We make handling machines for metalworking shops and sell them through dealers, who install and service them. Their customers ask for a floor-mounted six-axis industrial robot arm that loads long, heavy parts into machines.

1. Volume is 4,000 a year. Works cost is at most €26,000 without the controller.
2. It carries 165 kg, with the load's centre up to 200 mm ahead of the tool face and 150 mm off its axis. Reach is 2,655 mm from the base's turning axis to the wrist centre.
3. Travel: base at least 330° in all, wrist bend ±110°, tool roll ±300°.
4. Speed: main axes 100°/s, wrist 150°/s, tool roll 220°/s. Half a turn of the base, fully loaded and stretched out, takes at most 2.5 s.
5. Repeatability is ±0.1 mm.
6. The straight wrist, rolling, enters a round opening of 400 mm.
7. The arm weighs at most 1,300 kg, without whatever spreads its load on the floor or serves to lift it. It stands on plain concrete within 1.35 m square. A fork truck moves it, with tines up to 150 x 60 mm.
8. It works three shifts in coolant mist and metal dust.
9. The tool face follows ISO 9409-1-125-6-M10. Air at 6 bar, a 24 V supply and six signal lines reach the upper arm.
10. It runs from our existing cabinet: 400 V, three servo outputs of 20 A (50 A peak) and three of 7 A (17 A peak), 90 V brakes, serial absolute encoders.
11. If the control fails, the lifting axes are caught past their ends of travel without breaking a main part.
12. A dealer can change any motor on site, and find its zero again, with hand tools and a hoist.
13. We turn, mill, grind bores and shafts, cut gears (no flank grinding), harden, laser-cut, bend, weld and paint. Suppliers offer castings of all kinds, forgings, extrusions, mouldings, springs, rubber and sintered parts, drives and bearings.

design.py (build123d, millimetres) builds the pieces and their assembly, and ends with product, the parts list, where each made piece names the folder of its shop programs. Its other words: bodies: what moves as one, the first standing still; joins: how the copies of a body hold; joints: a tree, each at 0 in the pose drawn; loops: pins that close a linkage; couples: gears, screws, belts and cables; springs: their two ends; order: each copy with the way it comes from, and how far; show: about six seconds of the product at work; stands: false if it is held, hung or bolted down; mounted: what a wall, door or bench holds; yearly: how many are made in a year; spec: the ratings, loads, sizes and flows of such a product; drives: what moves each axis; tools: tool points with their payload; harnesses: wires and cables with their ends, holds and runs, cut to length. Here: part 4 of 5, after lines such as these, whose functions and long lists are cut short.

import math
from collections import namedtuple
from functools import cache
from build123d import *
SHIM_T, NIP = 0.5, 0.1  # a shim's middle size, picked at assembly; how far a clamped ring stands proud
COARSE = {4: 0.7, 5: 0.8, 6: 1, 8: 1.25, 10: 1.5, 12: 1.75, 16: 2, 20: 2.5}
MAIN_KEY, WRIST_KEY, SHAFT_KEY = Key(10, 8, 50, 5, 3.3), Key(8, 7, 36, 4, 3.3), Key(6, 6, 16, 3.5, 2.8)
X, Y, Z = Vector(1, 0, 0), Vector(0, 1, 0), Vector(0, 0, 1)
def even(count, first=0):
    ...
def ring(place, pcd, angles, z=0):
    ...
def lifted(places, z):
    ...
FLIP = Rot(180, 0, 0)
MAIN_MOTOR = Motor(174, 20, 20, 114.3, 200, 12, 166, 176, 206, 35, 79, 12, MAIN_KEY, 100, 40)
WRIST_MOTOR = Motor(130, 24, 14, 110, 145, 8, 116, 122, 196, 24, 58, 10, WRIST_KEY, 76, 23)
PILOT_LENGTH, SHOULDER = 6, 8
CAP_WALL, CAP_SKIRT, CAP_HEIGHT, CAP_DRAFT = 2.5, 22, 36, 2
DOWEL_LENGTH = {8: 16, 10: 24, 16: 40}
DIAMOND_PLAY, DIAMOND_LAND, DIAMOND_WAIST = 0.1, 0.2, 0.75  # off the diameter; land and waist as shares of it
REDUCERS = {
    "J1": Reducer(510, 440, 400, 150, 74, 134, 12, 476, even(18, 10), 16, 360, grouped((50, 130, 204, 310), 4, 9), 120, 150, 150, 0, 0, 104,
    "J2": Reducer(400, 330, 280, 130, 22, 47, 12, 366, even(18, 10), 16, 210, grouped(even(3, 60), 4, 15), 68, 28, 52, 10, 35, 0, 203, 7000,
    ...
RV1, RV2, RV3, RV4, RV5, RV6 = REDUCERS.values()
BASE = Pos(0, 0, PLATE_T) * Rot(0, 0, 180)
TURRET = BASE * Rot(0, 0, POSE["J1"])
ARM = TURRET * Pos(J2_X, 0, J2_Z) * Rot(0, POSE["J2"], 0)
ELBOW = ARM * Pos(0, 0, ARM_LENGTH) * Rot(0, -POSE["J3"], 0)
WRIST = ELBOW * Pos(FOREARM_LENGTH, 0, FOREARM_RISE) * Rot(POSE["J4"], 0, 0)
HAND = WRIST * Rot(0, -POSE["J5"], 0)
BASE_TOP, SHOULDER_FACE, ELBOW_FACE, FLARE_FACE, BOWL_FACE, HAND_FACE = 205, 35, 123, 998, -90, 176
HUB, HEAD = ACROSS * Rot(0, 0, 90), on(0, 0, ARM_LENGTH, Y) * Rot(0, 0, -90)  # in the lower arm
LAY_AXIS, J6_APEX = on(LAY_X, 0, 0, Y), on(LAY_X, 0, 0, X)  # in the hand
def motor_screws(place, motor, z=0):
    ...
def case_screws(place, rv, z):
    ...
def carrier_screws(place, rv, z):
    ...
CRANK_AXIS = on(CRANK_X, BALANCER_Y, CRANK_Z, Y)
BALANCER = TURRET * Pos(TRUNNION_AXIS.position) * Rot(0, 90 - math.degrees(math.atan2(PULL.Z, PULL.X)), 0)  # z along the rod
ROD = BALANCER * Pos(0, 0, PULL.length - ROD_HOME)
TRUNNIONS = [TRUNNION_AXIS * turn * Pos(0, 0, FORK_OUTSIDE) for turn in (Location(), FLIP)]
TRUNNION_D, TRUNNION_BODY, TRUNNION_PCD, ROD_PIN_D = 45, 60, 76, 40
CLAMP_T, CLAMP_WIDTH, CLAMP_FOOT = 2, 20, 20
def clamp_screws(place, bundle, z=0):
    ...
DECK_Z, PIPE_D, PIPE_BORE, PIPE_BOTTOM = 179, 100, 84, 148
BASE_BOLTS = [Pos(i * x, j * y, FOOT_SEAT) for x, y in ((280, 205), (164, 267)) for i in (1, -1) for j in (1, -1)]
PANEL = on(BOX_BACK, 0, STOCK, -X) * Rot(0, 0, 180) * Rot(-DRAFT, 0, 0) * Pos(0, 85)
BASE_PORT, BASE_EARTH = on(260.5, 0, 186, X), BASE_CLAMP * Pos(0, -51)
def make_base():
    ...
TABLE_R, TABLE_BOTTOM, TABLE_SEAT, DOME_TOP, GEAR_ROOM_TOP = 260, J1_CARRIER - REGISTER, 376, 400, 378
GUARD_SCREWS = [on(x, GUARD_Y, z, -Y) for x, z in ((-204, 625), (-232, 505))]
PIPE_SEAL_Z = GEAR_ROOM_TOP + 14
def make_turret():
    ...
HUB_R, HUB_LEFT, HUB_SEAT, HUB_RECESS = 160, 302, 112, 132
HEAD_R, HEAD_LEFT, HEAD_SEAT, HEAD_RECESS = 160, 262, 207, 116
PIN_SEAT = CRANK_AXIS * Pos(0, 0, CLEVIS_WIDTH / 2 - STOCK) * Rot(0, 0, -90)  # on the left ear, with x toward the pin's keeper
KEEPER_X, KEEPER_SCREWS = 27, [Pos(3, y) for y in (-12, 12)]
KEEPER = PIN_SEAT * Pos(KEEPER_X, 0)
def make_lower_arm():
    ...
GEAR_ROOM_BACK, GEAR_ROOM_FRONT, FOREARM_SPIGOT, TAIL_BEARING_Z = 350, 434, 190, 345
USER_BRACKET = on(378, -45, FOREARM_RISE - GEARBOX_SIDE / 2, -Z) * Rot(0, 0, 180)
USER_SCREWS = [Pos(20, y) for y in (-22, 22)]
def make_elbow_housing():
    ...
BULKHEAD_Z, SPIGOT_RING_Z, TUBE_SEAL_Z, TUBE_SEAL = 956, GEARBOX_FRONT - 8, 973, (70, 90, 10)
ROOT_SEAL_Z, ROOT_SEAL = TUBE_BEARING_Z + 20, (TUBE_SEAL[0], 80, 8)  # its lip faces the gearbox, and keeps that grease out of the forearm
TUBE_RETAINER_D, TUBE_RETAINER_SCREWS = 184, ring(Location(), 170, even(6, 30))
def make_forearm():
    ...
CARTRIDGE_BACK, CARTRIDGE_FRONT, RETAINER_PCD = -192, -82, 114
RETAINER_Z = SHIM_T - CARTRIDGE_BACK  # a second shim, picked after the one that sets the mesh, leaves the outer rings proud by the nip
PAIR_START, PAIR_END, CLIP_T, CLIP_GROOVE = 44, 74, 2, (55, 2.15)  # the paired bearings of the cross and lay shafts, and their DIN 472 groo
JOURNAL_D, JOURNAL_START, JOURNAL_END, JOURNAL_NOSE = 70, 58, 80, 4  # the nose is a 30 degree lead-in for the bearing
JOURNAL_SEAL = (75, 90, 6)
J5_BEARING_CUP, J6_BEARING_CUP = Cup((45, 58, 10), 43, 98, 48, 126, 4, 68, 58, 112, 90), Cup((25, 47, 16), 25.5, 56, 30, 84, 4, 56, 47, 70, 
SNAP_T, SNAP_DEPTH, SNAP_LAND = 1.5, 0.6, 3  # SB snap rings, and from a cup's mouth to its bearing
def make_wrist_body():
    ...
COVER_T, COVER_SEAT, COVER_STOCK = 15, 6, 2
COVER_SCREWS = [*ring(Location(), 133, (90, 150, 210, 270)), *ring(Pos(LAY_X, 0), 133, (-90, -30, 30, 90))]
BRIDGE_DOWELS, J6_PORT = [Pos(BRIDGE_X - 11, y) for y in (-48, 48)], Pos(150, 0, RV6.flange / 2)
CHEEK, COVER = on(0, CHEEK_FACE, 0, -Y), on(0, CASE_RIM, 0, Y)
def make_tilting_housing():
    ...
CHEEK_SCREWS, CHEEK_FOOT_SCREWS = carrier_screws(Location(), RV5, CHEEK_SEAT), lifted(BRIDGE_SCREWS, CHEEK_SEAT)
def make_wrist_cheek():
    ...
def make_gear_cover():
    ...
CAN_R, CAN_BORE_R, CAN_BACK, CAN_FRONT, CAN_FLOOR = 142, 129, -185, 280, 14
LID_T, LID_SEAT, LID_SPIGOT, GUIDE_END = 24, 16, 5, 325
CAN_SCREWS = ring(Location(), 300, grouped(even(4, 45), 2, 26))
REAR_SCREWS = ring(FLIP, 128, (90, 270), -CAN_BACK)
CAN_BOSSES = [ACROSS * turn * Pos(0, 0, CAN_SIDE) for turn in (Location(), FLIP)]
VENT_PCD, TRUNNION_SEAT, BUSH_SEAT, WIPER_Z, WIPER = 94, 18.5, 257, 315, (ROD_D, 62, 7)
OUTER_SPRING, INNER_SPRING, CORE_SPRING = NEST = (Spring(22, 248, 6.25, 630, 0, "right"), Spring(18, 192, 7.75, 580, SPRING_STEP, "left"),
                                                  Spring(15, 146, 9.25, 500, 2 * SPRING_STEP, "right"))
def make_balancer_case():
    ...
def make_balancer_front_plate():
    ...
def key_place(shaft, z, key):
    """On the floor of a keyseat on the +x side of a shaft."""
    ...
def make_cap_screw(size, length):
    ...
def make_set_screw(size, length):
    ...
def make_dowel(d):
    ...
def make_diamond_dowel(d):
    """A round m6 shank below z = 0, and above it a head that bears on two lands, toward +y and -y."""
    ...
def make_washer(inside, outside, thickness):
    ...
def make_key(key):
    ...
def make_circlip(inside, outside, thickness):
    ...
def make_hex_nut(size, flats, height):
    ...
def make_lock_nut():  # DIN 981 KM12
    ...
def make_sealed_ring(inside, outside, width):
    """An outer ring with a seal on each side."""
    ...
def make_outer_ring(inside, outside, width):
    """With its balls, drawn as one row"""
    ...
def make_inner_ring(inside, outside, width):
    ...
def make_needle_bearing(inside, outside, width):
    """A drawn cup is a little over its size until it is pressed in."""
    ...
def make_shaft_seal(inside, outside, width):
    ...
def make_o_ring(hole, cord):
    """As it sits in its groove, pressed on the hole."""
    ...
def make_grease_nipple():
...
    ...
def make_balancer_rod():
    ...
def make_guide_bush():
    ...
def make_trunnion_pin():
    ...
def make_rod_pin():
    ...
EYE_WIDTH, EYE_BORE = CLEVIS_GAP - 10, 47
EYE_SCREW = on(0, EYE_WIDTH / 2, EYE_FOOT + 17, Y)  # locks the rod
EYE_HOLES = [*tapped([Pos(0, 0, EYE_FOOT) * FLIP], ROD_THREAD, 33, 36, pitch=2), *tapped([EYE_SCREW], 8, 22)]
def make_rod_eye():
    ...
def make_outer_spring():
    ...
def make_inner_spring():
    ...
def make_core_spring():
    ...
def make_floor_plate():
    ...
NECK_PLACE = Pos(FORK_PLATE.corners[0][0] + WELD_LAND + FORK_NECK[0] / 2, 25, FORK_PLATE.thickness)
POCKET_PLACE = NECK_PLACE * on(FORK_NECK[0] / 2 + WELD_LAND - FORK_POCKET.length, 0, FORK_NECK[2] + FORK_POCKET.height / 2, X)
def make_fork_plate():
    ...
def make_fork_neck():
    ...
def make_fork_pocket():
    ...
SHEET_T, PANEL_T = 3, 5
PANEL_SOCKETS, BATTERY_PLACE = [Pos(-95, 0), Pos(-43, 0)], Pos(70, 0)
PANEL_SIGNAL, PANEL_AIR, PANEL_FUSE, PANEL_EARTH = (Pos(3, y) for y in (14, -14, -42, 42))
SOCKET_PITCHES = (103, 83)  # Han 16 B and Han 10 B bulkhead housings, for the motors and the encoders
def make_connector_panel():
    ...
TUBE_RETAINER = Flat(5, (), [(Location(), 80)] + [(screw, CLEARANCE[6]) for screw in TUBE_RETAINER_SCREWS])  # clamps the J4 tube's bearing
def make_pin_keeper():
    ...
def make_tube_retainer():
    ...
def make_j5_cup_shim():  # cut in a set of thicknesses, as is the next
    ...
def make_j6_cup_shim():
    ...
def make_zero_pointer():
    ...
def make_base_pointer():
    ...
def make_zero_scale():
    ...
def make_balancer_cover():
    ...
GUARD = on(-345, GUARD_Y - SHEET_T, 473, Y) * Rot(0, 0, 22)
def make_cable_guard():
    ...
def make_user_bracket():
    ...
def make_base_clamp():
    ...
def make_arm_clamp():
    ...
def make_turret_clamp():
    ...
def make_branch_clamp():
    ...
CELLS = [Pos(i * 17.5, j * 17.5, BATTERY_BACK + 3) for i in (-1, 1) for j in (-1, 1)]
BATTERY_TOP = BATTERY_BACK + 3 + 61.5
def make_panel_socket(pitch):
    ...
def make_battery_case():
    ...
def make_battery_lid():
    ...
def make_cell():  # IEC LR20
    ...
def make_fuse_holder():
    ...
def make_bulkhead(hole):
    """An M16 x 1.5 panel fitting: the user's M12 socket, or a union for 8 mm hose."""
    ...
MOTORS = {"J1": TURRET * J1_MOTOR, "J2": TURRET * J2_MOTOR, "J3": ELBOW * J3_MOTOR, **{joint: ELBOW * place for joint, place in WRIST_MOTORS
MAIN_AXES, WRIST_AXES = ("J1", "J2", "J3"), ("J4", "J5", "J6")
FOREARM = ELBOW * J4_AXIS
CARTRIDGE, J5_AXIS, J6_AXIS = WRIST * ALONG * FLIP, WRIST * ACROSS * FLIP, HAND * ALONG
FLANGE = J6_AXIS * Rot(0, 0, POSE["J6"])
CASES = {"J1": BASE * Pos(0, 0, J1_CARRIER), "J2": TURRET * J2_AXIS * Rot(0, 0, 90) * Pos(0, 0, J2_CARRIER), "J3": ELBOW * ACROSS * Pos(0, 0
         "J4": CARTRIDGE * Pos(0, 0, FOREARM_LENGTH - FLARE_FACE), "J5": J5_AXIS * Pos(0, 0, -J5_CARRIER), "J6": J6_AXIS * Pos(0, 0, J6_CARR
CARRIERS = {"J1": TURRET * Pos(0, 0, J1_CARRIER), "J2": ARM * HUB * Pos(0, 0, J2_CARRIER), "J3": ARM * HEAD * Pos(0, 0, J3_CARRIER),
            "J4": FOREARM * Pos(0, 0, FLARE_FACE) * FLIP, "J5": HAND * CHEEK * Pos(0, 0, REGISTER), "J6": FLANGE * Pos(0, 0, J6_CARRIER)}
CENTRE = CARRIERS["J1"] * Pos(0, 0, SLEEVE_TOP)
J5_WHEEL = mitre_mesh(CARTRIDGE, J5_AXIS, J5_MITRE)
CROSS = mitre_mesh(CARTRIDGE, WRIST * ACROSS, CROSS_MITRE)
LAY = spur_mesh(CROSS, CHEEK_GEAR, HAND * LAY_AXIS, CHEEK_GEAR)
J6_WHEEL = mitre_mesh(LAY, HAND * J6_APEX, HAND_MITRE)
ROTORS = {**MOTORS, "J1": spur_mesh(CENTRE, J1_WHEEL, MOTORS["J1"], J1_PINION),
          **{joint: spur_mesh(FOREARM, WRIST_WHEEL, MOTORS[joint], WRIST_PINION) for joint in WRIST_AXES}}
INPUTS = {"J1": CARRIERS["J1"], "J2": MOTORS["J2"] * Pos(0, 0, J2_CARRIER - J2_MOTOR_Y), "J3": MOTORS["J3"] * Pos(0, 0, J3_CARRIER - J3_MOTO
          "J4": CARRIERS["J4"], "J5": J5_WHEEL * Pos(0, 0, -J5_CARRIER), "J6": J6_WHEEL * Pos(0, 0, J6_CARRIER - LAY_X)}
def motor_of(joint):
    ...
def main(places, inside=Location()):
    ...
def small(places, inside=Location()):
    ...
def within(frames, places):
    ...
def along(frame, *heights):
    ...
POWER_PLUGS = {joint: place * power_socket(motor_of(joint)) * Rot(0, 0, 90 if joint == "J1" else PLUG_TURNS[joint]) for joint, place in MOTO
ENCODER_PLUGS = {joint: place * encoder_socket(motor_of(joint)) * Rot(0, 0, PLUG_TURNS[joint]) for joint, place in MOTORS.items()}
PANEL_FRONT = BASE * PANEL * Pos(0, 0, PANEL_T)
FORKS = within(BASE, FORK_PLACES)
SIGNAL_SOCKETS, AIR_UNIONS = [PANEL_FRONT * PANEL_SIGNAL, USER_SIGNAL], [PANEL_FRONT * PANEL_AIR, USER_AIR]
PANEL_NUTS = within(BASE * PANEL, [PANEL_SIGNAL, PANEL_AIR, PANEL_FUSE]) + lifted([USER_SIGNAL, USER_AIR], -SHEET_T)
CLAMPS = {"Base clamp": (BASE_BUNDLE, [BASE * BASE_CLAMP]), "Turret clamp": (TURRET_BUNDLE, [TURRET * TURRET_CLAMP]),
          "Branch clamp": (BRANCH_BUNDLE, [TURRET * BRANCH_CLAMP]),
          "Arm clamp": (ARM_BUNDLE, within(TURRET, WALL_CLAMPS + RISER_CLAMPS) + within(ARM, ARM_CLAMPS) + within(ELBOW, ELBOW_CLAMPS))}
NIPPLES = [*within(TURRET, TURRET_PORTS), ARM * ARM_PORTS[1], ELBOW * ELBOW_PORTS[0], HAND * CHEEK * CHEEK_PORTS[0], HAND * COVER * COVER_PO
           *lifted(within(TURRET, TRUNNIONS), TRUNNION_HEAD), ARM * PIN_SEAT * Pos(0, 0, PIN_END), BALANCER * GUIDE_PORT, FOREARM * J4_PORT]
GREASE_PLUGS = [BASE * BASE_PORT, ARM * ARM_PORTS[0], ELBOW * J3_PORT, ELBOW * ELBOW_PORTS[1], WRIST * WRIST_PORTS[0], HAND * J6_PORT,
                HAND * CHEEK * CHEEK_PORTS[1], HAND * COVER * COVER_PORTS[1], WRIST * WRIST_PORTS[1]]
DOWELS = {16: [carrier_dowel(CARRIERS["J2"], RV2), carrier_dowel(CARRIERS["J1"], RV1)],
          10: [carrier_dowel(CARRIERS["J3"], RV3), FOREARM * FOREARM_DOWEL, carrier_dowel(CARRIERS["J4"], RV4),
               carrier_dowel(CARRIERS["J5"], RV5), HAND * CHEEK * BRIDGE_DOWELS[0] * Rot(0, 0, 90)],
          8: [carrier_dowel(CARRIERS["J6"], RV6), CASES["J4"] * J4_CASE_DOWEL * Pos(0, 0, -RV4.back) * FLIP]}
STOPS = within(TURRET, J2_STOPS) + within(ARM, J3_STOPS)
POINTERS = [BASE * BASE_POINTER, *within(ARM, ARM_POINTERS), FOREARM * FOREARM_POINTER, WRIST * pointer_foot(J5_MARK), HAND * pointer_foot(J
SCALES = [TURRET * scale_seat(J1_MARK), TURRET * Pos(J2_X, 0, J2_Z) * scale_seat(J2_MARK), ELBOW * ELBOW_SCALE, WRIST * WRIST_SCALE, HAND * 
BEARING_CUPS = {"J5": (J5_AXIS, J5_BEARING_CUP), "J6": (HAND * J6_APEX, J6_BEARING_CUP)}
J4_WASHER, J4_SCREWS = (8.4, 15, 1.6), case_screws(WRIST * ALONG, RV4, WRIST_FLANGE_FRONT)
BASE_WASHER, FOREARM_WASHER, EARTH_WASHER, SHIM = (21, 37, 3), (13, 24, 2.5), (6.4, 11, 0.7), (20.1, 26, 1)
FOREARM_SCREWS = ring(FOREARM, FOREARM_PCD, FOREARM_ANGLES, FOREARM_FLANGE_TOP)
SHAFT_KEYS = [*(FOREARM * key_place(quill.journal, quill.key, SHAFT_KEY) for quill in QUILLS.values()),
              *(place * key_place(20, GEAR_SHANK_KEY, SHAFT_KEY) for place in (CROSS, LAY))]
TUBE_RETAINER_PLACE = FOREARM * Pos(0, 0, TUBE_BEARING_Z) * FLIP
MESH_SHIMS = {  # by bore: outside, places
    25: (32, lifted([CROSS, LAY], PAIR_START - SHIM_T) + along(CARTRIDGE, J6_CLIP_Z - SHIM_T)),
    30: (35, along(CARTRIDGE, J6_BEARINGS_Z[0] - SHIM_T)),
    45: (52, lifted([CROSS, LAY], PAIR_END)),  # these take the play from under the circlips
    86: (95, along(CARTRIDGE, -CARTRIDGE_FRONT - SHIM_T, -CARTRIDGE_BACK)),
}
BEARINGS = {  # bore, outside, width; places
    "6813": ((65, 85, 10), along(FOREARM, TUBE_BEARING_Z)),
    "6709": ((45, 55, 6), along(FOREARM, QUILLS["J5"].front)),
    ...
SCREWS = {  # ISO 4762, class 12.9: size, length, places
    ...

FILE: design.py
    "J1 carrier screw": (16, 65, carrier_screws(TURRET, RV1, TABLE_SEAT)),
    "J2 carrier screw": (16, 55, carrier_screws(ARM * HUB, RV2, HUB_SEAT)),
    "J3 carrier screw": (16, 65, carrier_screws(ARM * HEAD, RV3, HEAD_SEAT)),
    "J4 carrier screw": (10, 90, carrier_screws(FOREARM, RV4, FLARE_FACE + J4_SCREW_GRIP)),
    "J5 carrier screw": (10, 30, within(HAND * CHEEK, CHEEK_SCREWS)),
    "Bridge screw": (12, 35, within(HAND * CHEEK, CHEEK_FOOT_SCREWS)),
    "J6 carrier screw": (8, 20, within(FLANGE, TOOL_SCREWS)),
    "Centre gear screw": (8, 20, [CENTRE * hole.place for hole in CENTRE_GEAR_HOLES]),
    "Main motor screw": (12, 35, [screw for place in main(MOTORS) for screw in motor_screws(place, MAIN_MOTOR, MAIN_MOTOR.flange_t)]),
    "Wrist motor screw": (8, 25, [screw for place in small(MOTORS) for screw in motor_screws(place, WRIST_MOTOR, WRIST_MOTOR.flange_t)]),
    "Cap screw": (4, 10, [place * cap_place(motor_of(joint)) * screw for joint, place in MOTORS.items() for screw in cap_screws(motor_of(joint), CAP_WALL)]),
    "J1 pinion screw": (12, 30, along(ROTORS["J1"], MAIN_MOTOR.shaft_length + 1 + J1_WASHER[2])),
    "Pinion screw": (10, 30, small(ROTORS, Pos(0, 0, WRIST_MOTOR.shaft_length + 1 + PINION_WASHER[2]))),
    "Forearm screw": (12, 40, lifted(FOREARM_SCREWS, FOREARM_WASHER[2])),
    "Retainer screw": (6, 16, [CARTRIDGE * Pos(0, 0, RETAINER_Z) * hole.place for hole in RETAINER_HOLES]),

    "Tube retainer screw": (6, 16, lifted(within(TUBE_RETAINER_PLACE, TUBE_RETAINER_SCREWS), TUBE_RETAINER.thickness)),
    "Keeper screw": (8, 20, lifted(within(ARM * KEEPER, KEEPER_SCREWS), KEEPER_T)),
    "Cheek gear screw": (8, 20, lifted([CROSS, LAY], CHEEK_GEAR_SEAT + CHEEK_WASHER[2])),
    "Gear cover screw": (6, 16, lifted(within(HAND * COVER, COVER_SCREWS), COVER_SEAT)),
    "Balancer screw": (12, 35, lifted(within(BALANCER, CAN_SCREWS), CAN_FRONT + LID_SEAT)),
    "Balancer cover screw": (6, 12, lifted(within(BALANCER, REAR_SCREWS), SHEET_T)),
    "Trunnion screw": (8, 25, [TURRET * trunnion * hole.place for trunnion in TRUNNIONS for hole in TRUNNION_PIN_HOLES]),
    "Guard screw": (8, 16, lifted(within(TURRET, GUARD_SCREWS), SHEET_T)),
    "Bracket screw": (6, 12, lifted(within(ELBOW * USER_BRACKET, USER_SCREWS), SHEET_T)),
    "Clamp screw": (6, 12, [screw for bundle, places in CLAMPS.values() for place in places for screw in clamp_screws(place, bundle, CLAMP_T)]),
}


def put(piece, places):
    return [place * piece for place in places]


def screws(name):
    size, length, places = SCREWS[name]
    return put(make_cap_screw(size, length), places)


def rings(make, number):
    sizes, places = BEARINGS[number]
    return put(make(*sizes), places)


def shims(d):
    outside, places = MESH_SHIMS[d]
    return put(make_washer(d + 0.1, outside - 0.1, SHIM_T), places)


if __name__ == "__main__":
    assembly = Compound(children=[
        Location() * make_floor_plate(),  # Floor plate-1
        BASE * make_base(),  # Base-1
        *put(make_fork_plate(), FORKS),  # Fork plate
        *put(make_fork_neck(), within(FORKS, [NECK_PLACE])),  # Fork neck
        *put(make_fork_pocket(), within(FORKS, [POCKET_PLACE])),  # Fork pocket
        BASE * make_cable_pipe(),  # Cable pipe-1
        BASE * PANEL * make_connector_panel(),  # Connector panel-1
        PANEL_FRONT * PANEL_SOCKETS[0] * make_panel_socket(SOCKET_PITCHES[0]),  # Motor line socket-1
        PANEL_FRONT * PANEL_SOCKETS[1] * make_panel_socket(SOCKET_PITCHES[1]),  # Encoder line socket-1
        PANEL_FRONT * PANEL_FUSE * make_fuse_holder(),  # Battery fuse-1
        PANEL_FRONT * BATTERY_PLACE * make_battery_case(),  # Battery case-1
        PANEL_FRONT * BATTERY_PLACE * Pos(0, 0, BATTERY_TOP) * make_battery_lid(),  # Battery lid-1
        *put(make_cell(), within(PANEL_FRONT * BATTERY_PLACE, CELLS)),  # Cell
        *put(make_bulkhead(0), SIGNAL_SOCKETS),  # User socket
        *put(make_bulkhead(8), AIR_UNIONS),  # Air union
        *put(make_hex_nut(16, 19, 2.8), lifted(PANEL_NUTS, -2.8)),  # Panel nut
        *put(make_washer(*EARTH_WASHER), [PANEL_FRONT * PANEL_EARTH, BASE * BASE_EARTH]),  # Earth lock washer
        PANEL_FRONT * PANEL_EARTH * Pos(0, 0, EARTH_WASHER[2]) * make_hex_nut(6, 10, 5.2),  # Earth nut-1
        TURRET * make_turret(),  # Turret-1
        TURRET * Pos(0, 0, PIPE_SEAL_Z) * FLIP * make_shaft_seal(PIPE_D, 120, 12),  # Pipe seal-1
        CENTRE * make_centre_gear(),  # Centre gear-1
        ROTORS["J1"] * make_j1_pinion(),  # J1 pinion-1
        ROTORS["J1"] * Pos(0, 0, MAIN_MOTOR.shaft_length + 1) * make_washer(*J1_WASHER),  # J1 pinion washer-1
        *put(make_j2_stop_cup(), STOPS[:2]),  # J2 stop cup
        *put(make_j3_stop_cup(), STOPS[2:]),  # J3 stop cup
        POINTERS[0] * make_base_pointer(),  # Base pointer-1
        *put(make_zero_pointer(), POINTERS[1:]),  # Zero pointer
        *put(make_zero_scale(), SCALES),  # Zero scale
        TURRET * GUARD * make_cable_guard(),  # Cable guard-1
        ARM * make_lower_arm(),  # Lower arm-1
        BALANCER * make_balancer_case(),  # Balancer case-1
        BALANCER * make_balancer_front_plate(),  # Balancer front plate-1
        BALANCER * make_balancer_cover(),  # Balancer cover-1
        BALANCER * make_guide_bush(),  # Guide bush-1
        BALANCER * Pos(0, 0, WIPER_Z) * make_shaft_seal(*WIPER),  # Rod wiper-1
        *put(make_needle_bearing(TRUNNION_D, 52, 18), lifted(within(BALANCER, CAN_BOSSES), -TRUNNION_SEAT)),  # Trunnion bearing
        *put(make_trunnion_pin(), within(TURRET, TRUNNIONS)),  # Trunnion pin
        *put(make_washer(*THRUST_WASHER), lifted(within(TURRET, TRUNNIONS), TRUNNION_SHOULDER - THRUST_WASHER[2])),  # Thrust washer
        ROD * make_balancer_rod(),  # Balancer rod-1
        ROD * make_spring_seat(),  # Spring seat-1
        ROD * Pos(0, 0, SEAT_NUT - 24) * make_hex_nut(ROD_THREAD, 36, 24),  # Rod nut-1
        ROD * Pos(0, 0, SEAT_FACE) * make_outer_spring(),  # Outer spring-1
        ROD * Pos(0, 0, SEAT_FACE + INNER_SPRING.step) * make_inner_spring(),  # Inner spring-1
        ROD * Pos(0, 0, SEAT_FACE + CORE_SPRING.step) * make_core_spring(),  # Core spring-1
        ROD * make_rod_eye(),  # Rod eye-1
        *put(make_needle_bearing(ROD_PIN_D, EYE_BORE, 18), along(ARM * CRANK_AXIS, -30, 12)),  # Eye bearing
        ARM * PIN_SEAT * make_rod_pin(),  # Rod pin-1
        ARM * KEEPER * make_pin_keeper(),  # Pin keeper-1
        ROD * EYE_SCREW * Pos(0, 0, 1) * make_set_screw(8, 20),  # Set screw-1
        ELBOW * make_elbow_housing(),  # Elbow housing-1
        ELBOW * USER_BRACKET * make_user_bracket(),  # User bracket-1
        FOREARM * make_forearm(),  # Forearm-1
        FOREARM * Pos(0, 0, SPIGOT_RING_Z) * make_o_ring(FOREARM_SPIGOT, CASE_CORD),  # Forearm O-ring-1
        FOREARM * Pos(0, 0, TUBE_SEAL_Z) * make_shaft_seal(*TUBE_SEAL),  # Tube seal-1
        FOREARM * Pos(0, 0, ROOT_SEAL_Z) * FLIP * make_shaft_seal(*ROOT_SEAL),  # Root seal-1
        FOREARM * Pos(0, 0, QUILLS["J4"].end - J5_TUBE_SEAL[2]) * make_shaft_seal(*J5_TUBE_SEAL),  # J5 tube seal-1
        FOREARM * Pos(0, 0, QUILLS["J5"].end - J6_SHAFT_SEAL[2]) * make_shaft_seal(*J6_SHAFT_SEAL),  # J6 shaft seal-1
        TUBE_RETAINER_PLACE * make_tube_retainer(),  # Tube retainer-1
        *put(make_washer(*FOREARM_WASHER), FOREARM_SCREWS),  # Forearm washer
        *put(make_washer(*BASE_WASHER), within(BASE, BASE_BOLTS)),  # Base washer
        *put(make_washer(*SHIM), along(FOREARM, WHEEL_Z["J6"] - 1, WHEEL_Z["J5"] - 2, WHEEL_Z["J5"] - 1)),  # Shim ring
        *put(make_washer(*J4_WASHER), J4_SCREWS),  # J4 case washer
        *shims(25),  # Mesh shim 25
        *shims(30),  # Mesh shim 30
        *shims(45),  # Mesh shim 45
        *shims(86),  # Mesh shim 86
        *put(make_diamond_dowel(16), DOWELS[16]),  # Dowel 16
        *put(make_diamond_dowel(10), DOWELS[10]),  # Dowel 10
        *put(make_diamond_dowel(8), DOWELS[8]),  # Dowel 8
        HAND * CHEEK * BRIDGE_DOWELS[1] * make_dowel(10),  # Bridge dowel-1
        ROTORS["J4"] * make_j4_pinion(),  # J4 pinion-1
        ROTORS["J5"] * make_j5_pinion(),  # J5 pinion-1
        ROTORS["J6"] * make_j6_pinion(),  # J6 pinion-1
        *put(make_washer(*PINION_WASHER), small(ROTORS, Pos(0, 0, WRIST_MOTOR.shaft_length + 1))),  # Pinion washer
        FOREARM * make_j4_wheel(),  # J4 wheel-1
        FOREARM * make_j5_wheel(),  # J5 wheel-1
        FOREARM * make_j6_wheel(),  # J6 wheel-1
        FOREARM * make_j4_tube(),  # J4 tube-1
        FOREARM * make_j5_tube(),  # J5 tube-1
        FOREARM * make_j6_shaft(),  # J6 shaft-1
        *put(make_key(SHAFT_KEY), SHAFT_KEYS),  # Shaft key
        WRIST * make_wrist_body(),  # Wrist body-1
        CARTRIDGE * make_j5_driving_mitre(),  # J5 driving mitre-1
        CARTRIDGE * make_j6_driving_mitre(),  # J6 driving mitre-1
        CARTRIDGE * Pos(0, 0, J6_CLIP_Z) * make_circlip(J6_CLIP_GROOVE[0], 30, 1.2),  # Shaft circlip-1
        CARTRIDGE * Pos(0, 0, 18 - CARTRIDGE_FRONT) * make_inner_spacer(),  # Inner spacer-1
        CARTRIDGE * Pos(0, 0, 18 - CARTRIDGE_FRONT) * make_outer_spacer(),  # Outer spacer-1
        CARTRIDGE * Pos(0, 0, -CARTRIDGE_BACK) * make_lock_nut(),  # Lock nut-1
        CARTRIDGE * Pos(0, 0, RETAINER_Z) * make_bearing_retainer(),  # Bearing retainer-1
        J5_WHEEL * make_j5_driven_mitre(),  # J5 driven mitre-1
        J5_AXIS * make_j5_bearing_cup(),  # J5 bearing cup-1
        J5_AXIS * Pos(0, 0, J5_BEARING_CUP.floor) * make_j5_cup_shim(),  # J5 cup shim-1
        J5_AXIS * make_snap_ring(J5_BEARING_CUP),  # J5 snap ring-1
        CROSS * make_cross_shaft(),  # Cross shaft-1
        LAY * make_lay_shaft(),  # Lay shaft-1
        *put(make_circlip(45, CLIP_GROOVE[0], CLIP_T), lifted([CROSS, LAY], PAIR_END + SHIM_T)),  # Bore circlip
        *put(make_cheek_gear(), [CROSS, LAY]),  # Cheek gear
        *put(make_washer(*CHEEK_WASHER), lifted([CROSS, LAY], CHEEK_GEAR_SEAT)),  # Cheek gear washer
        J6_WHEEL * make_j6_driven_mitre(),  # J6 driven mitre-1
        HAND * J6_APEX * make_j6_bearing_cup(),  # J6 bearing cup-1
        HAND * J6_APEX * Pos(0, 0, J6_BEARING_CUP.floor) * make_j6_cup_shim(),  # J6 cup shim-1
        HAND * J6_APEX * make_snap_ring(J6_BEARING_CUP),  # J6 snap ring-1
        HAND * make_tilting_housing(),  # Tilting housing-1
        CROSS * Pos(0, 0, JOURNAL_START + 2) * make_shaft_seal(*JOURNAL_SEAL),  # Journal seal-1
        CROSS * Pos(0, 0, JOURNAL_START) * make_seal_track(),  # Seal track-1
        HAND * CHEEK * make_wrist_cheek(),  # Wrist cheek-1
        HAND * COVER * make_gear_cover(),  # Gear cover-1
        FLANGE * make_tool_flange(),  # Tool flange-1
        *put(make_grease_nipple(), NIPPLES),  # Grease nipple
        *put(make_grease_plug(), GREASE_PLUGS),  # Grease plug
        *put(make_base_clamp(), CLAMPS["Base clamp"][1]),  # Base clamp
        *put(make_turret_clamp(), CLAMPS["Turret clamp"][1]),  # Turret clamp
        *put(make_branch_clamp(), CLAMPS["Branch clamp"][1]),  # Branch clamp
        *put(make_arm_clamp(), CLAMPS["Arm clamp"][1]),  # Arm clamp
        *put(make_angle_plug(MAIN_MOTOR.socket), main(POWER_PLUGS)),  # Main power plug
        *put(make_angle_plug(WRIST_MOTOR.socket), small(POWER_PLUGS)),  # Wrist power plug
        *put(make_angle_plug(ENCODER_SOCKET), ENCODER_PLUGS.values()),  # Encoder plug
        *put(make_motor_case(MAIN_MOTOR), main(MOTORS)),  # Main motor case
        *put(make_motor_stator(MAIN_MOTOR), main(MOTORS)),  # Main motor stator
        *put(make_motor_brake(MAIN_MOTOR), main(MOTORS)),  # Main motor brake
        *put(make_motor_encoder(MAIN_MOTOR), main(MOTORS)),  # Main motor encoder
        *put(make_encoder_board(MAIN_MOTOR), main(MOTORS)),  # Main encoder board
        *put(make_motor_bearing(MAIN_MOTOR), within(main(MOTORS), motor_bearings(MAIN_MOTOR))),  # Main motor bearing
        *put(make_motor_rotor(MAIN_MOTOR), main(ROTORS)),  # Main motor rotor
        *put(make_key(MAIN_MOTOR.key), main(ROTORS, key_place(MAIN_MOTOR.shaft, motor_key_z(MAIN_MOTOR), MAIN_MOTOR.key))),  # Main motor key
        *put(make_o_ring(MAIN_MOTOR.pilot, PILOT_CORD), main(MOTORS, Pos(0, 0, PILOT_LENGTH / 2))),  # Main pilot O-ring
        *put(make_main_encoder_cap(), main(MOTORS, cap_place(MAIN_MOTOR))),  # Main encoder cap
        *put(make_cap_o_ring(MAIN_MOTOR), main(MOTORS, cap_place(MAIN_MOTOR) * Pos(0, 0, CAP_SEAL_Z))),  # Main cap O-ring
        *put(make_motor_case(WRIST_MOTOR), small(MOTORS)),  # Wrist motor case
        *put(make_motor_stator(WRIST_MOTOR), small(MOTORS)),  # Wrist motor stator
        *put(make_motor_brake(WRIST_MOTOR), small(MOTORS)),  # Wrist motor brake
        *put(make_motor_encoder(WRIST_MOTOR), small(MOTORS)),  # Wrist motor encoder
        *put(make_encoder_board(WRIST_MOTOR), small(MOTORS)),  # Wrist encoder board
        *put(make_motor_bearing(WRIST_MOTOR), within(small(MOTORS), motor_bearings(WRIST_MOTOR))),  # Wrist motor bearing
        *put(make_motor_rotor(WRIST_MOTOR), small(ROTORS)),  # Wrist motor rotor
        *put(make_key(WRIST_MOTOR.key), small(ROTORS, key_place(WRIST_MOTOR.shaft, motor_key_z(WRIST_MOTOR), WRIST_MOTOR.key))),  # Wrist motor key
        *put(make_o_ring(WRIST_MOTOR.pilot, PILOT_CORD), small(MOTORS, Pos(0, 0, PILOT_LENGTH / 2))),  # Wrist pilot O-ring
        *put(make_wrist_encoder_cap(), small(MOTORS, cap_place(WRIST_MOTOR))),  # Wrist encoder cap
        *put(make_cap_o_ring(WRIST_MOTOR), small(MOTORS, cap_place(WRIST_MOTOR) * Pos(0, 0, CAP_SEAL_Z))),  # Wrist cap O-ring
        CASES["J1"] * make_reducer_case(RV1),  # J1 reducer case-1
        CASES["J1"] * make_reducer_seal(RV1),  # J1 reducer seal-1
        *put(make_reducer_bearing(RV1), within(CASES["J1"], reducer_bearings(RV1))),  # J1 main bearing
        CARRIERS["J1"] * make_reducer_carrier(RV1),  # J1 reducer carrier-1
        *put(make_reducer_disc(RV1), within(CARRIERS["J1"], reducer_discs(RV1))),  # J1 reducer disc
        *put(make_reducer_crank(RV1), within(CARRIERS["J1"], reducer_cranks(RV1))),  # J1 reducer crank
        *put(make_input_bearing(RV1), within(CARRIERS["J1"], reducer_bearings(RV1))),  # J1 input bearing
        INPUTS["J1"] * make_reducer_input(RV1),  # J1 reducer input-1
        CASES["J1"] * Pos(0, 0, -RV1.back - 8) * make_o_ring(RV1.body, CASE_CORD),  # J1 O-ring-1
        CASES["J2"] * make_reducer_case(RV2),  # J2 reducer case-1
        CASES["J2"] * make_reducer_seal(RV2),  # J2 reducer seal-1
        *put(make_reducer_bearing(RV2), within(CASES["J2"], reducer_bearings(RV2))),  # J2 main bearing
        CARRIERS["J2"] * make_reducer_carrier(RV2),  # J2 reducer carrier-1
        *put(make_reducer_disc(RV2), within(CARRIERS["J2"], reducer_discs(RV2))),  # J2 reducer disc
        *put(make_reducer_crank(RV2), within(CARRIERS["J2"], reducer_cranks(RV2))),  # J2 reducer crank
        *put(make_input_bearing(RV2), within(CARRIERS["J2"], reducer_bearings(RV2))),  # J2 input bearing
        INPUTS["J2"] * make_reducer_input(RV2),  # J2 reducer input-1
        CASES["J2"] * Pos(0, 0, -RV2.back - 8) * make_o_ring(RV2.body, CASE_CORD),  # J2 O-ring-1
        CASES["J3"] * make_reducer_case(RV3),  # J3 reducer case-1
        CASES["J3"] * make_reducer_seal(RV3),  # J3 reducer seal-1
        *put(make_reducer_bearing(RV3), within(CASES["J3"], reducer_bearings(RV3))),  # J3 main bearing
        CARRIERS["J3"] * make_reducer_carrier(RV3),  # J3 reducer carrier-1
        *put(make_reducer_disc(RV3), within(CARRIERS["J3"], reducer_discs(RV3))),  # J3 reducer disc
        *put(make_reducer_crank(RV3), within(CARRIERS["J3"], reducer_cranks(RV3))),  # J3 reducer crank
        *put(make_input_bearing(RV3), within(CARRIERS["J3"], reducer_bearings(RV3))),  # J3 input bearing
        INPUTS["J3"] * make_reducer_input(RV3),  # J3 reducer input-1
        CASES["J3"] * Pos(0, 0, -RV3.back - 8) * make_o_ring(RV3.body, CASE_CORD),  # J3 O-ring-1
        CASES["J4"] * make_reducer_case(RV4),  # J4 reducer case-1
        CASES["J4"] * make_reducer_seal(RV4),  # J4 reducer seal-1
        *put(make_reducer_bearing(RV4), within(CASES["J4"], reducer_bearings(RV4))),  # J4 main bearing
        CARRIERS["J4"] * make_reducer_carrier(RV4),  # J4 reducer carrier-1
        *put(make_reducer_disc(RV4), within(CARRIERS["J4"], reducer_discs(RV4))),  # J4 reducer disc
        *put(make_reducer_crank(RV4), within(CARRIERS["J4"], reducer_cranks(RV4))),  # J4 reducer crank
        *put(make_input_bearing(RV4), within(CARRIERS["J4"], reducer_bearings(RV4))),  # J4 input bearing
        INPUTS["J4"] * make_reducer_input(RV4),  # J4 reducer input-1
        CASES["J5"] * make_reducer_case(RV5),  # J5 reducer case-1
        CASES["J5"] * make_reducer_seal(RV5),  # J5 reducer seal-1
        *put(make_reducer_bearing(RV5), within(CASES["J5"], reducer_bearings(RV5))),  # J5 main bearing
        CARRIERS["J5"] * make_reducer_carrier(RV5),  # J5 reducer carrier-1
        *put(make_reducer_disc(RV5), within(CARRIERS["J5"], reducer_discs(RV5))),  # J5 reducer disc
        *put(make_reducer_crank(RV5), within(CARRIERS["J5"], reducer_cranks(RV5))),  # J5 reducer crank
        *put(make_input_bearing(RV5), within(CARRIERS["J5"], reducer_bearings(RV5))),  # J5 input bearing
        INPUTS["J5"] * make_reducer_input(RV5),  # J5 reducer input-1
        CASES["J5"] * Pos(0, 0, -RV5.back - 8) * make_o_ring(RV5.body, CASE_CORD),  # J5 O-ring-1
        CASES["J6"] * make_reducer_case(RV6),  # J6 reducer case-1
        CASES["J6"] * make_reducer_seal(RV6),  # J6 reducer seal-1
        *put(make_reducer_bearing(RV6), within(CASES["J6"], reducer_bearings(RV6))),  # J6 main bearing
        CARRIERS["J6"] * make_reducer_carrier(RV6),  # J6 reducer carrier-1
        *put(make_reducer_disc(RV6), within(CARRIERS["J6"], reducer_discs(RV6))),  # J6 reducer disc
        *put(make_reducer_crank(RV6), within(CARRIERS["J6"], reducer_cranks(RV6))),  # J6 reducer crank
        *put(make_input_bearing(RV6), within(CARRIERS["J6"], reducer_bearings(RV6))),  # J6 input bearing
        INPUTS["J6"] * make_reducer_input(RV6),  # J6 reducer input-1
        CASES["J6"] * Pos(0, 0, -RV6.back - 8) * make_o_ring(RV6.body, CASE_CORD),  # J6 O-ring-1
        *rings(make_sealed_ring, "6813"),  # Bearing 6813 outer ring
        *rings(make_inner_ring, "6813"),  # Bearing 6813 inner ring
        *rings(make_outer_ring, "6904"),  # Bearing 6904 outer ring
        *rings(make_inner_ring, "6904"),  # Bearing 6904 inner ring
        *rings(make_sealed_ring, "6804"),  # Bearing 6804 outer ring
        *rings(make_inner_ring, "6804"),  # Bearing 6804 inner ring
        *rings(make_outer_ring, "7012"),  # Bearing 7012 outer ring
        *rings(make_inner_ring, "7012"),  # Bearing 7012 inner ring
        *rings(make_outer_ring, "6906"),  # Bearing 6906 outer ring
        *rings(make_inner_ring, "6906"),  # Bearing 6906 inner ring
        *rings(make_outer_ring, "7205"),  # Bearing 7205 outer ring
        *rings(make_inner_ring, "7205"),  # Bearing 7205 inner ring
        *rings(make_outer_ring, "6814"),  # Bearing 6814 outer ring
        *rings(make_inner_ring, "6814"),  # Bearing 6814 inner ring
        *rings(make_sealed_ring, "6709"),  # Bearing 6709 outer ring
        *rings(make_inner_ring, "6709"),  # Bearing 6709 inner ring
        *rings(make_outer_ring, "6805"),  # Bearing 6805 outer ring
        *rings(make_inner_ring, "6805"),  # Bearing 6805 inner ring
        *rings(make_outer_ring, "3809"),  # Bearing 3809 outer ring
        *rings(make_inner_ring, "3809"),  # Bearing 3809 inner ring
        *rings(make_outer_ring, "3005"),  # Bearing 3005 outer ring
        *rings(make_inner_ring, "3005"),  # Bearing 3005 inner ring
        *screws("Base bolt"),  # Base bolt
        *screws("Fork screw"),  # Fork screw
        *screws("Panel screw"),  # Panel screw
        *screws("Earth screw"),  # Earth screw
        *screws("Base earth screw"),  # Base earth screw
        *screws("Fitting screw"),  # Fitting screw
        *screws("J1 case screw"),  # J1 case screw
        *screws("J2 case screw"),  # J2 case screw
        *screws("J3 case screw"),  # J3 case screw
        *screws("J5 case screw"),  # J5 case screw
        *screws("J6 case screw"),  # J6 case screw
        *screws("J4 case screw"),  # J4 case screw
        *screws("J1 carrier screw"),  # J1 carrier screw
        *screws("J2 carrier screw"),  # J2 carrier screw
        *screws("J3 carrier screw"),  # J3 carrier screw
        *screws("J4 carrier screw"),  # J4 carrier screw
        *screws("J5 carrier screw"),  # J5 carrier screw
        *screws("J6 carrier screw"),  # J6 carrier screw
        *screws("Centre gear screw"),  # Centre gear screw
        *screws("Main motor screw"),  # Main motor screw
        *screws("Wrist motor screw"),  # Wrist motor screw
        *screws("Cap screw"),  # Cap screw
        *screws("J1 pinion screw"),  # J1 pinion screw
        *screws("Pinion screw"),  # Pinion screw
        *screws("Forearm screw"),  # Forearm screw
        *screws("Retainer screw"),  # Retainer screw
        *screws("Cheek gear screw"),  # Cheek gear screw
        *screws("Gear cover screw"),  # Gear cover screw
        *screws("Balancer screw"),  # Balancer screw
        *screws("Balancer cover screw"),  # Balancer cover screw
        *screws("Trunnion screw"),  # Trunnion screw
        *screws("Guard screw"),  # Guard screw
        *screws("Bracket screw"),  # Bracket screw
        *screws("Clamp screw"),  # Clamp screw
        *screws("Bridge screw"),  # Bridge screw
        *screws("Tube retainer screw"),  # Tube retainer screw
        *screws("Keeper screw"),  # Keeper screw
        *screws("Cup screw"),  # Cup screw
        *screws("Stop screw"),  # Stop screw
        *screws("Pointer screw"),  # Pointer screw
    ])

# ---------------------------------------------------------------- the product
def copies(name, *numbers):
    """Copies by their numbers; without any, all copies of a screw, or the only copy of another piece."""
    return [f"{name}-{number}" for number in numbers or range(1, 1 + (len(SCREWS[name][2]) if name in SCREWS else 1))]


def each(*names):
    return [copy for name in names for copy in copies(name)]


def span(first, last):
    return range(first, last + 1)


def point(place, x=0, y=0, z=0):
    return [round(v, 3) for v in (place * Pos(x, y, z)).position]


def way(place, direction=Z):
    return [round(v, 6) for v in (place * Pos(direction)).position - place.position]


def thread(place, size, length, male=False, pitch=None):
    return {"male": male, "d": size, "pitch": pitch or COARSE[size], "from": point(place), "to": point(place, z=-length)}


def threads_of(holes):
    return [thread(hole.place, hole.tap, hole.thread, pitch=hole.pitch) for hole in holes if hole.tap]


YELLOW, GREY, RED = "#f7d417 paint", "#3a3b3d paint", "#dc1f2a plastic"
IRON, ALLOY, CASE_STEEL, MILD, SHEET = "ductile iron", "aluminium A356", "case-hardening steel 16MnCr5", "mild steel S235", "steel DC01"
SPRINGS = ["Outer spring", "Inner spring", "Core spring"]
MADE = [
    (IRON, GREY, ["Base"]),
    (IRON, YELLOW, ["Turret", "Lower arm", "Elbow housing", "Wrist body", "Tilting housing", "Wrist cheek", "Balancer case", "Balancer front plate", "Rod eye"]),
    (IRON, "cast iron", ["Spring seat"]),
    (ALLOY, YELLOW, ["Forearm", "Gear cover"]),
    (CASE_STEEL, "steel", ["J6 driving mitre", "J6 driven mitre", "Cross shaft", "Lay shaft", "Seal track"]),
    (CASE_STEEL, "blackened steel", ["Trunnion pin", "Rod pin"]),
    ("alloy steel 42CrMo4", "steel", ["Centre gear", "J1 pinion", "J4 pinion", "J5 pinion", "J6 pinion", "J4 wheel", "J5 wheel", "J6 wheel", "Cheek gear",
                                      "J5 driving mitre", "J5 driven mitre", "J4 tube", "J5 tube", "J6 shaft", "Balancer rod"]),
    ("steel C45", "blackened steel", ["Tool flange"]),
    (MILD, "steel", ["Floor plate", "Cable pipe", "Inner spacer", "Outer spacer", "Bearing retainer", "Tube retainer"]),
    (MILD, "blackened steel", ["Pin keeper"]),
    ("structural steel S355", GREY, ["Fork plate", "Fork neck", "Fork pocket"]),
    (MILD, GREY, ["Connector panel"]),
    (SHEET, YELLOW, ["Balancer cover", "Cable guard", "User bracket", "Base clamp", "Turret clamp", "Branch clamp", "Arm clamp"]),
    ("phosphor bronze", "bronze", ["Guide bush"]),
    ("spring steel", "blackened steel", SPRINGS),
    ("PBT-GF30", RED, ["Main encoder cap", "Wrist encoder cap"]),
    ("steel C45", "steel", ["J5 bearing cup", "J6 bearing cup"]),
    (SHEET, "steel", ["J5 cup shim", "J6 cup shim"]),
    (MILD, YELLOW, ["J2 stop cup"]),
    (MILD, "blackened steel", ["J3 stop cup"]),
    (SHEET, "blackened steel", ["Base pointer", "Zero pointer"]),
    (SHEET, "zinc steel", ["Zero scale"]),
]
pieces = {name: {"folder": name.lower().replace(" ", "_"), "material": material, "finish": finish} for material, finish, names in MADE for name in names}
pieces["Balancer rod"]["threads"] = [thread(Pos(0, 0, SEAT_NUT + 4), ROD_THREAD, 32, True, 2), thread(Pos(0, 0, ROD_END), ROD_THREAD, 26, True, 2)]
pieces["Rod eye"]["threads"] = threads_of(EYE_HOLES)
pieces["J5 driving mitre"]["threads"] = [thread(Pos(0, 0, J5_TAIL), 60, J5_TAIL - J5_THREAD_START, True, 2)]


def bought(name, finish, grams, material="steel", threads=()):
    return {"bought": name, "material": material, "finish": finish, "grams": round(grams, 1), **({"threads": list(threads)} if threads else {})}


for kind, motor, rating, brake, grams, plug_amps, plug_grams in (("Main", MAIN_MOTOR, "5.5 kW, 30 N m and 20 A", 35, 25000, 70, 330),
                                                                 ("Wrist", WRIST_MOTOR, "2.5 kW, 10 N m and 7 A", 12, 11000, 28, 130)):
    unit = f"AC servo motor 400 V, {rating} at stall, 4000 rpm at most, with 90 V spring brake of {brake} N m, oil-tight shaft, thermal protector and absolute encoder"
    case_threads = [thread(cap_place(motor) * screw, 4, 10) for screw in cap_screws(motor)] + [thread(power_socket(motor), motor.socket, -SOCKET_THREAD, True, 1)]
    pieces |= {f"{kind} motor case": bought(unit, "black paint", 0.2 * grams, "aluminium", case_threads),
               f"{kind} motor stator": bought(unit, "copper", 0.37 * grams),
               f"{kind} motor rotor": bought(unit, "steel", 0.25 * grams, threads=[thread(Pos(0, 0, motor.shaft_length), motor.end_screw, 24)]),
               f"{kind} motor brake": bought(unit, "zinc steel", 0.15 * grams),
               f"{kind} motor bearing": bought(unit, "steel", 0.008 * grams),
               f"{kind} motor encoder": bought(unit, "black plastic", 0.012 * grams, "aluminium", [thread(encoder_socket(motor), ENCODER_SOCKET, -SOCKET_THREAD, True, 1)]),
               f"{kind} encoder board": bought(unit, "green plastic", 0.002 * grams, "FR4"),
               f"{kind} cap O-ring": bought(f"O-ring {motor.dome - 10} x {PILOT_CORD}, NBR", "black rubber", 1, "rubber NBR"),
               f"{kind} power plug": bought(f"angled power plug M{motor.socket}, 6 pins, 630 V {plug_amps} A", "black paint", plug_grams, "zinc",
                                            [thread(Location(), motor.socket, -SOCKET_THREAD, pitch=1)]),
               f"{kind} pilot O-ring": bought(f"O-ring {motor.pilot - 2 * PILOT_CORD:.0f} x {PILOT_CORD}, NBR", "black rubber", 1.4, "rubber NBR")}

REDUCER_PARTS = ("reducer case", "reducer carrier", "reducer input", "reducer disc", "reducer crank", "main bearing", "input bearing")
REDUCER_GRAMS = {"J1": (44000, 58000, 9000, 13000, 1900, 1400, 70), "J2": (26000, 27000, 1300, 7000, 1600, 550, 25), "J3": (15500, 16500, 1500, 4300, 1000, 350, 25),
                 "J4": (4800, 5800, 1000, 1300, 160, 180, 35), "J5": (3700, 3200, 320, 780, 150, 90, 16), "J6": (2300, 1900, 230, 450, 90, 60, 15)}
for joint, rv in REDUCERS.items():
    unit = f"cycloidal reducer, {'hollow, ' * bool(rv.bore)}{rv.flange} mm, {rv.ratio} to 1, {rv.torque} N m, with main bearings"
    holes = {"reducer case": [thread(screw, rv.case_screw, 20) for screw in case_screws(FLIP, rv, rv.back) if rv is RV4],
             "reducer carrier": [thread(screw, rv.screw, carrier_thread(rv)) for screw in carrier_screws(Location(), rv, 0) if rv is not RV4],
             "reducer input": [thread(screw, 8, 16) for screw in ring(Location(), SLEEVE_PCD, even(6), SLEEVE_TOP) if rv is RV1]}
    pieces |= {f"{joint} {part}": bought(unit, "blackened steel" if part in REDUCER_PARTS[:2] else "steel", grams, threads=holes.get(part, ()))
               for part, grams in zip(REDUCER_PARTS, REDUCER_GRAMS[joint])}
    pieces[f"{joint} reducer seal"] = bought(unit, "black rubber", 0.04 * rv.carrier, "rubber NBR")
    if rv is not RV4:
        pieces[f"{joint} O-ring"] = bought(f"O-ring {0.98 * (rv.body - 2 * CASE_CORD):.0f} x {CASE_CORD}, NBR", "black rubber", 0.03 * rv.body, "rubber NBR")

BEARING_TYPES = {"3": "double-row angular contact", "6": "deep groove", "7": "angular contact"}
BEARING_KINDS = {"7205": ", of a matched pair with light preload", **dict.fromkeys(("6805", "6814", "6904", "6906"), ", C3"),
                 **dict.fromkeys(("6709", "6804", "6813"), ", sealed on both sides (2RZ) and greased for life, C3")}  # no nipple's grease reaches between the long shafts
for number, ((d, outside, width), _) in BEARINGS.items():
    unit = f"{BEARING_TYPES[number[0]]} ball bearing {number}, {d} x {outside} x {width}" + BEARING_KINDS.get(number, "")
    grams = 0.0042 * (outside**2 - d**2) * width
    pieces |= {f"Bearing {number} outer ring": bought(unit, "chrome", 0.7 * grams, "bearing steel"),
               f"Bearing {number} inner ring": bought(unit, "chrome", 0.3 * grams, "bearing steel")}

pieces |= {name: {"bought": f"ISO4762 M{size}x{length}", "finish": "blackened steel"} for name, (size, length, _) in SCREWS.items()}
for name in ("J1 pinion screw", "Pinion screw", "Cheek gear screw", "Centre gear screw"):  # these turn with their shafts
    size, length, _ = SCREWS[name]
    pieces[name] = bought(f"self-locking socket cap screw M{size}x{length}, class 12.9, with thread locker patch", "blackened steel",
                          0.0062 * size**2 * (length + 2 * size), threads=[thread(Location(), size, length, True)])
pieces |= {name: bought(f"parallel key DIN6885 A {key.width} x {key.height} x {key.length}, steel C45", "steel", 0.0074 * key.width * key.height * key.length)
           for name, key in (("Main motor key", MAIN_KEY), ("Wrist motor key", WRIST_KEY), ("Shaft key", SHAFT_KEY))}
pieces |= {
    "Motor line socket": bought("heavy-duty bulkhead socket Han-Modular 16 B, 500 V: 9 contacts of 40 A for the main motors, 24 of 10 A, and earth", "grey paint", 240, "aluminium"),
    "Encoder line socket": bought("heavy-duty bulkhead socket Han 10 B, 42 contacts, 250 V 10 A each", "grey paint", 190, "aluminium"),
    "Battery fuse": bought("panel fuse holder M16x1.5 with fuse 5 x 20, 0.5 A", "black plastic", 14, "PA6", [thread(Location(), 16, 14, True, 1.5)]),
    **{f"Dowel {d}": bought(f"hardened diamond locating pin {d} m6 x {length}, head {d - DIAMOND_PLAY:g} x {length // 2}", "steel", 0.0049 * d**2 * length)
       for d, length in DOWEL_LENGTH.items()},
    "Bridge dowel": bought(f"hardened dowel pin ISO8734 10 m6 x {DOWEL_LENGTH[10]}", "steel", 14.6),
    "Base washer": {"bought": "ISO7089 M20", "finish": "blackened steel"},
    "Forearm washer": {"bought": "ISO7089 M12", "finish": "blackened steel"},
    "Shim ring": bought("shim ring DIN988 20 x 26 x 1", "steel", 1.7),
    "Forearm O-ring": bought("O-ring 180 x 3, NBR", "black rubber", 5.5, "rubber NBR"),
    "Tube seal": bought("rotary shaft seal 70 x 90 x 10, type A, nbr", "black rubber", 50, "rubber"),
    "Root seal": bought("rotary shaft seal 70 x 80 x 8, type A, nbr", "black rubber", 22, "rubber"),
    "J5 tube seal": bought("rotary shaft seal 45 x 55 x 4, type G, nbr", "black rubber", 7, "rubber"),
    "J6 shaft seal": bought("rotary shaft seal 20 x 32 x 7, type A, nbr", "black rubber", 7, "rubber"),
    "Rod wiper": bought("rod wiper seal 50 x 62 x 7, metal-cased, nbr", "black rubber", 18, "rubber"),
    "Thrust washer": bought("sintered bronze thrust washer 45 x 59 x 2, oil-filled", "bronze", 16, "sintered bronze"),
    **{f"Mesh shim {d}": bought(f"shim ring {d} x {outside} x {SHIM_T}, from a set of 0.2 to 1.2 in steps of 0.02", "steel", 0.0031 * (outside**2 - d**2))
       for d, (outside, _) in MESH_SHIMS.items()},
    "Battery case": bought("battery holder 4 x D, panel mount, with lid and leads, 6 V", "black plastic", 110, "ABS", [thread(Pos(0, 0, BATTERY_TOP), 4, 12)]),
    "Battery lid": bought("lid with contacts for battery holder 4 x D", "black plastic", 25, "ABS"),
    "Cell": bought("alkaline cell LR20 D, 1.5 V", "zinc steel", 140),
    "User socket": bought("circular connector M12 A, 8 pins, panel, 30 V, 2 A", "nickel", 22, "brass", [thread(Location(), 16, 14, True, 1.5)]),
    "Air union": bought("push-in bulkhead union for 8 mm hose, M16x1.5", "nickel", 24, "brass", [thread(Location(), 16, 14, True, 1.5)]),
    "Panel nut": bought("hex lock nut M16x1.5, 19 across flats, 2.8 high", "nickel", 3, "brass", [thread(Location(), 16, -2.8, pitch=1.5)]),
    "Pipe seal": bought("rotary shaft seal 100 x 120 x 12, type A, nbr", "black rubber", 91, "rubber"),
    "Journal seal": bought("rotary shaft seal 75 x 90 x 6, type A, nbr", "black rubber", 25, "rubber"),
    **{name: bought(f"hardened shaft end washer {hole} x {d} x {t}", "blackened steel", 0.0062 * (d**2 - hole**2) * t)
       for name, (hole, d, t) in (("J1 pinion washer", J1_WASHER), ("Pinion washer", PINION_WASHER), ("Cheek gear washer", CHEEK_WASHER))},
    "Earth lock washer": bought("toothed lock washer for M6, 6.4 x 11 x 0.7", "zinc steel", 0.3),
    "J4 case washer": bought("hardened washer ISO7092 8, 300 HV, 8.4 x 15 x 1.6", "blackened steel", 1.5),
    **{f"{joint} snap ring": bought(f"bore circlip without lugs SB {cup.bearing[1]} x {SNAP_T}, groove {snap_groove(cup)[0]:g} x 1.6", "blackened steel",
                                    0.08 * cup.bearing[1], "spring steel") | {"flexible": True} for joint, (_, cup) in BEARING_CUPS.items()},
    "Trunnion bearing": bought("drawn cup needle bearing HK4518 RS, 45 x 52 x 18, with a lip seal on its outer side", "steel", 50),
    "Eye bearing": bought("drawn cup needle bearing HK4018 RS, 40 x 47 x 18, with a lip seal on its outer side", "steel", 45),
    "Rod nut": bought("all-metal lock nut ISO10513 M24x2", "zinc steel", 120, threads=[thread(Location(), ROD_THREAD, -24, pitch=2)]),
    "Lock nut": bought("bearing lock nut DIN981 KM12, M60x2, self-locking", "blackened steel", 170, threads=[thread(Location(), 60, -11, pitch=2)]),
    "Earth nut": {"bought": "ISO4032 M6"},
    "Set screw": {"bought": "ISO4026 M8x20"},
    "Shaft circlip": bought("shaft circlip DIN 471 25 x 1.2, groove 23.9 x 1.3", "blackened steel", 1.9, "spring steel") | {"flexible": True},
    "Bore circlip": bought("bore circlip DIN 472 52 x 2, groove 55 x 2.15", "blackened steel", 8.2, "spring steel") | {"flexible": True},
    "Grease nipple": bought("cone-head lubricating nipple, thread M10x1, 11 across flats", "zinc steel", 6.1, threads=[thread(Location(), 10, 5.5, True, 1)]),
    "Grease plug": bought("taper plug DIN906 M10x1, steel, hexagon socket 5", "blackened steel", 4, threads=[thread(Location(), 10, 8, True, 1)]),
    "Encoder plug": bought("angled screened plug M12, 8 pins, 30 V 2 A", "nickel", 40, "zinc", [thread(Location(), ENCODER_SOCKET, -SOCKET_THREAD, pitch=1)]),
}


def motor_part(joint, part, count=1):
    """The copies of a piece that all three motors of one size have."""
    kind, number = ("Main", MAIN_AXES.index(joint)) if joint in MAIN_AXES else ("Wrist", WRIST_AXES.index(joint))
    return copies(f"{kind} {part}", *span(count * number + 1, count * (number + 1)))


def axis_part(joint, name, count=1):
    """The copies of a piece that all six axes have."""
    number = int(joint[1])
    return copies(name, *span(count * (number - 1) + 1, count * number))


def stator(joint):
    return [copy for part in ("motor case", "motor stator", "motor brake", "motor encoder", "encoder board") for copy in motor_part(joint, part)]


def mounted_motor(joint, bearings=2):
    return (stator(joint) + motor_part(joint, "motor bearing", 2)[:bearings] + motor_part(joint, "encoder cap") + motor_part(joint, "motor screw", 4)
            + motor_part(joint, "cap O-ring") + axis_part(joint, "Cap screw", 4) + motor_part(joint, "power plug") + axis_part(joint, "Encoder plug"))


def rotor(joint):
    return motor_part(joint, "motor rotor") + motor_part(joint, "motor key")


def pinion_set(joint):
    if joint == "J1":
        return each("J1 pinion", "J1 pinion washer", "J1 pinion screw")
    return [f"{joint} pinion-1", *(f"{name}-{WRIST_AXES.index(joint) + 1}" for name in ("Pinion washer", "Pinion screw"))] if joint in WRIST_AXES else []


def case_side(joint):
    return each(f"{joint} reducer case", f"{joint} reducer seal") + copies(f"{joint} main bearing", 1, 2)


def carrier_side(joint):
    return each(f"{joint} reducer carrier") + copies(f"{joint} reducer disc", 1, 2) + copies(f"{joint} reducer crank", 1, 2, 3) + copies(f"{joint} input bearing", 1, 2)


def mounted_case(joint):
    return case_side(joint) + each(f"{joint} case screw") + each(f"{joint} O-ring") * (joint != "J4")


def mounted_carrier(joint):
    return carrier_side(joint) + each(f"{joint} carrier screw")


def outer(number, *which):
    return copies(f"Bearing {number} outer ring", *which)


def inner(number, *which):
    return copies(f"Bearing {number} inner ring", *which)


CLAMP_PLACES = {f"{name}-{number}": place for name, (_, places) in CLAMPS.items() for number, place in enumerate(places, 1)}


def clamp_set(clamp):
    number = list(CLAMP_PLACES).index(clamp) + 1
    return [clamp, *copies("Clamp screw", 2 * number - 1, 2 * number)]


def clamps(name, *numbers):
    return [copy for clamp in copies(name, *numbers) for copy in clamp_set(clamp)]


def pointer(joint):
    return [f"Zero pointer-{int(joint[1]) - 1}" if joint != "J1" else "Base pointer-1", *axis_part(joint, "Pointer screw", 2)]


def mounted_cup(joint, number, first_screw):
    return each(f"{joint} bearing cup", f"{joint} cup shim", f"{joint} snap ring") + outer(number) + copies("Cup screw", *span(first_screw, first_screw + 3))


bodies = {
    "base": each("Floor plate", "Base"),
    "turret": [*each("Turret", "Pipe seal", "Cable guard", "Guard screw", "Trunnion screw"), *copies("J2 stop cup", 1, 2), *copies("Stop screw", 1, 2),
               *copies("Trunnion pin", 1, 2), *copies("Thrust washer", 1, 2), "Dowel 16-2", *copies("Zero scale", 1, 2),
               *mounted_carrier("J1"), *mounted_case("J2"), *mounted_motor("J1"), *mounted_motor("J2"), *copies("Main pilot O-ring", 1, 2),
               *copies("Grease nipple", 1, 2, 7, 8), *clamps("Turret clamp"), *clamps("Branch clamp"), *clamps("Arm clamp", 1, 2, 3, 4)],
    "lower arm": [*each("Lower arm", "Rod pin", "Pin keeper", "Keeper screw", "Dowel 16", "Dowel 10"), *mounted_carrier("J2"), *mounted_carrier("J3"),
                  *copies("Grease nipple", 3, 9), "Grease plug-2", *copies("J3 stop cup", 1, 2), *copies("Stop screw", 3, 4), *clamps("Arm clamp", 5, 6, 7),
                  *pointer("J2"), *pointer("J3")],
    "balancer": [*each("Balancer case", "Balancer front plate", "Balancer cover", "Guide bush", "Balancer screw", "Balancer cover screw", *SPRINGS),
                 *copies("Trunnion bearing", 1, 2), "Rod wiper-1", "Grease nipple-10"],
    "balancer rod": [*each("Balancer rod", "Spring seat", "Rod nut", "Rod eye"), *copies("Eye bearing", 1, 2), "Set screw-1"],
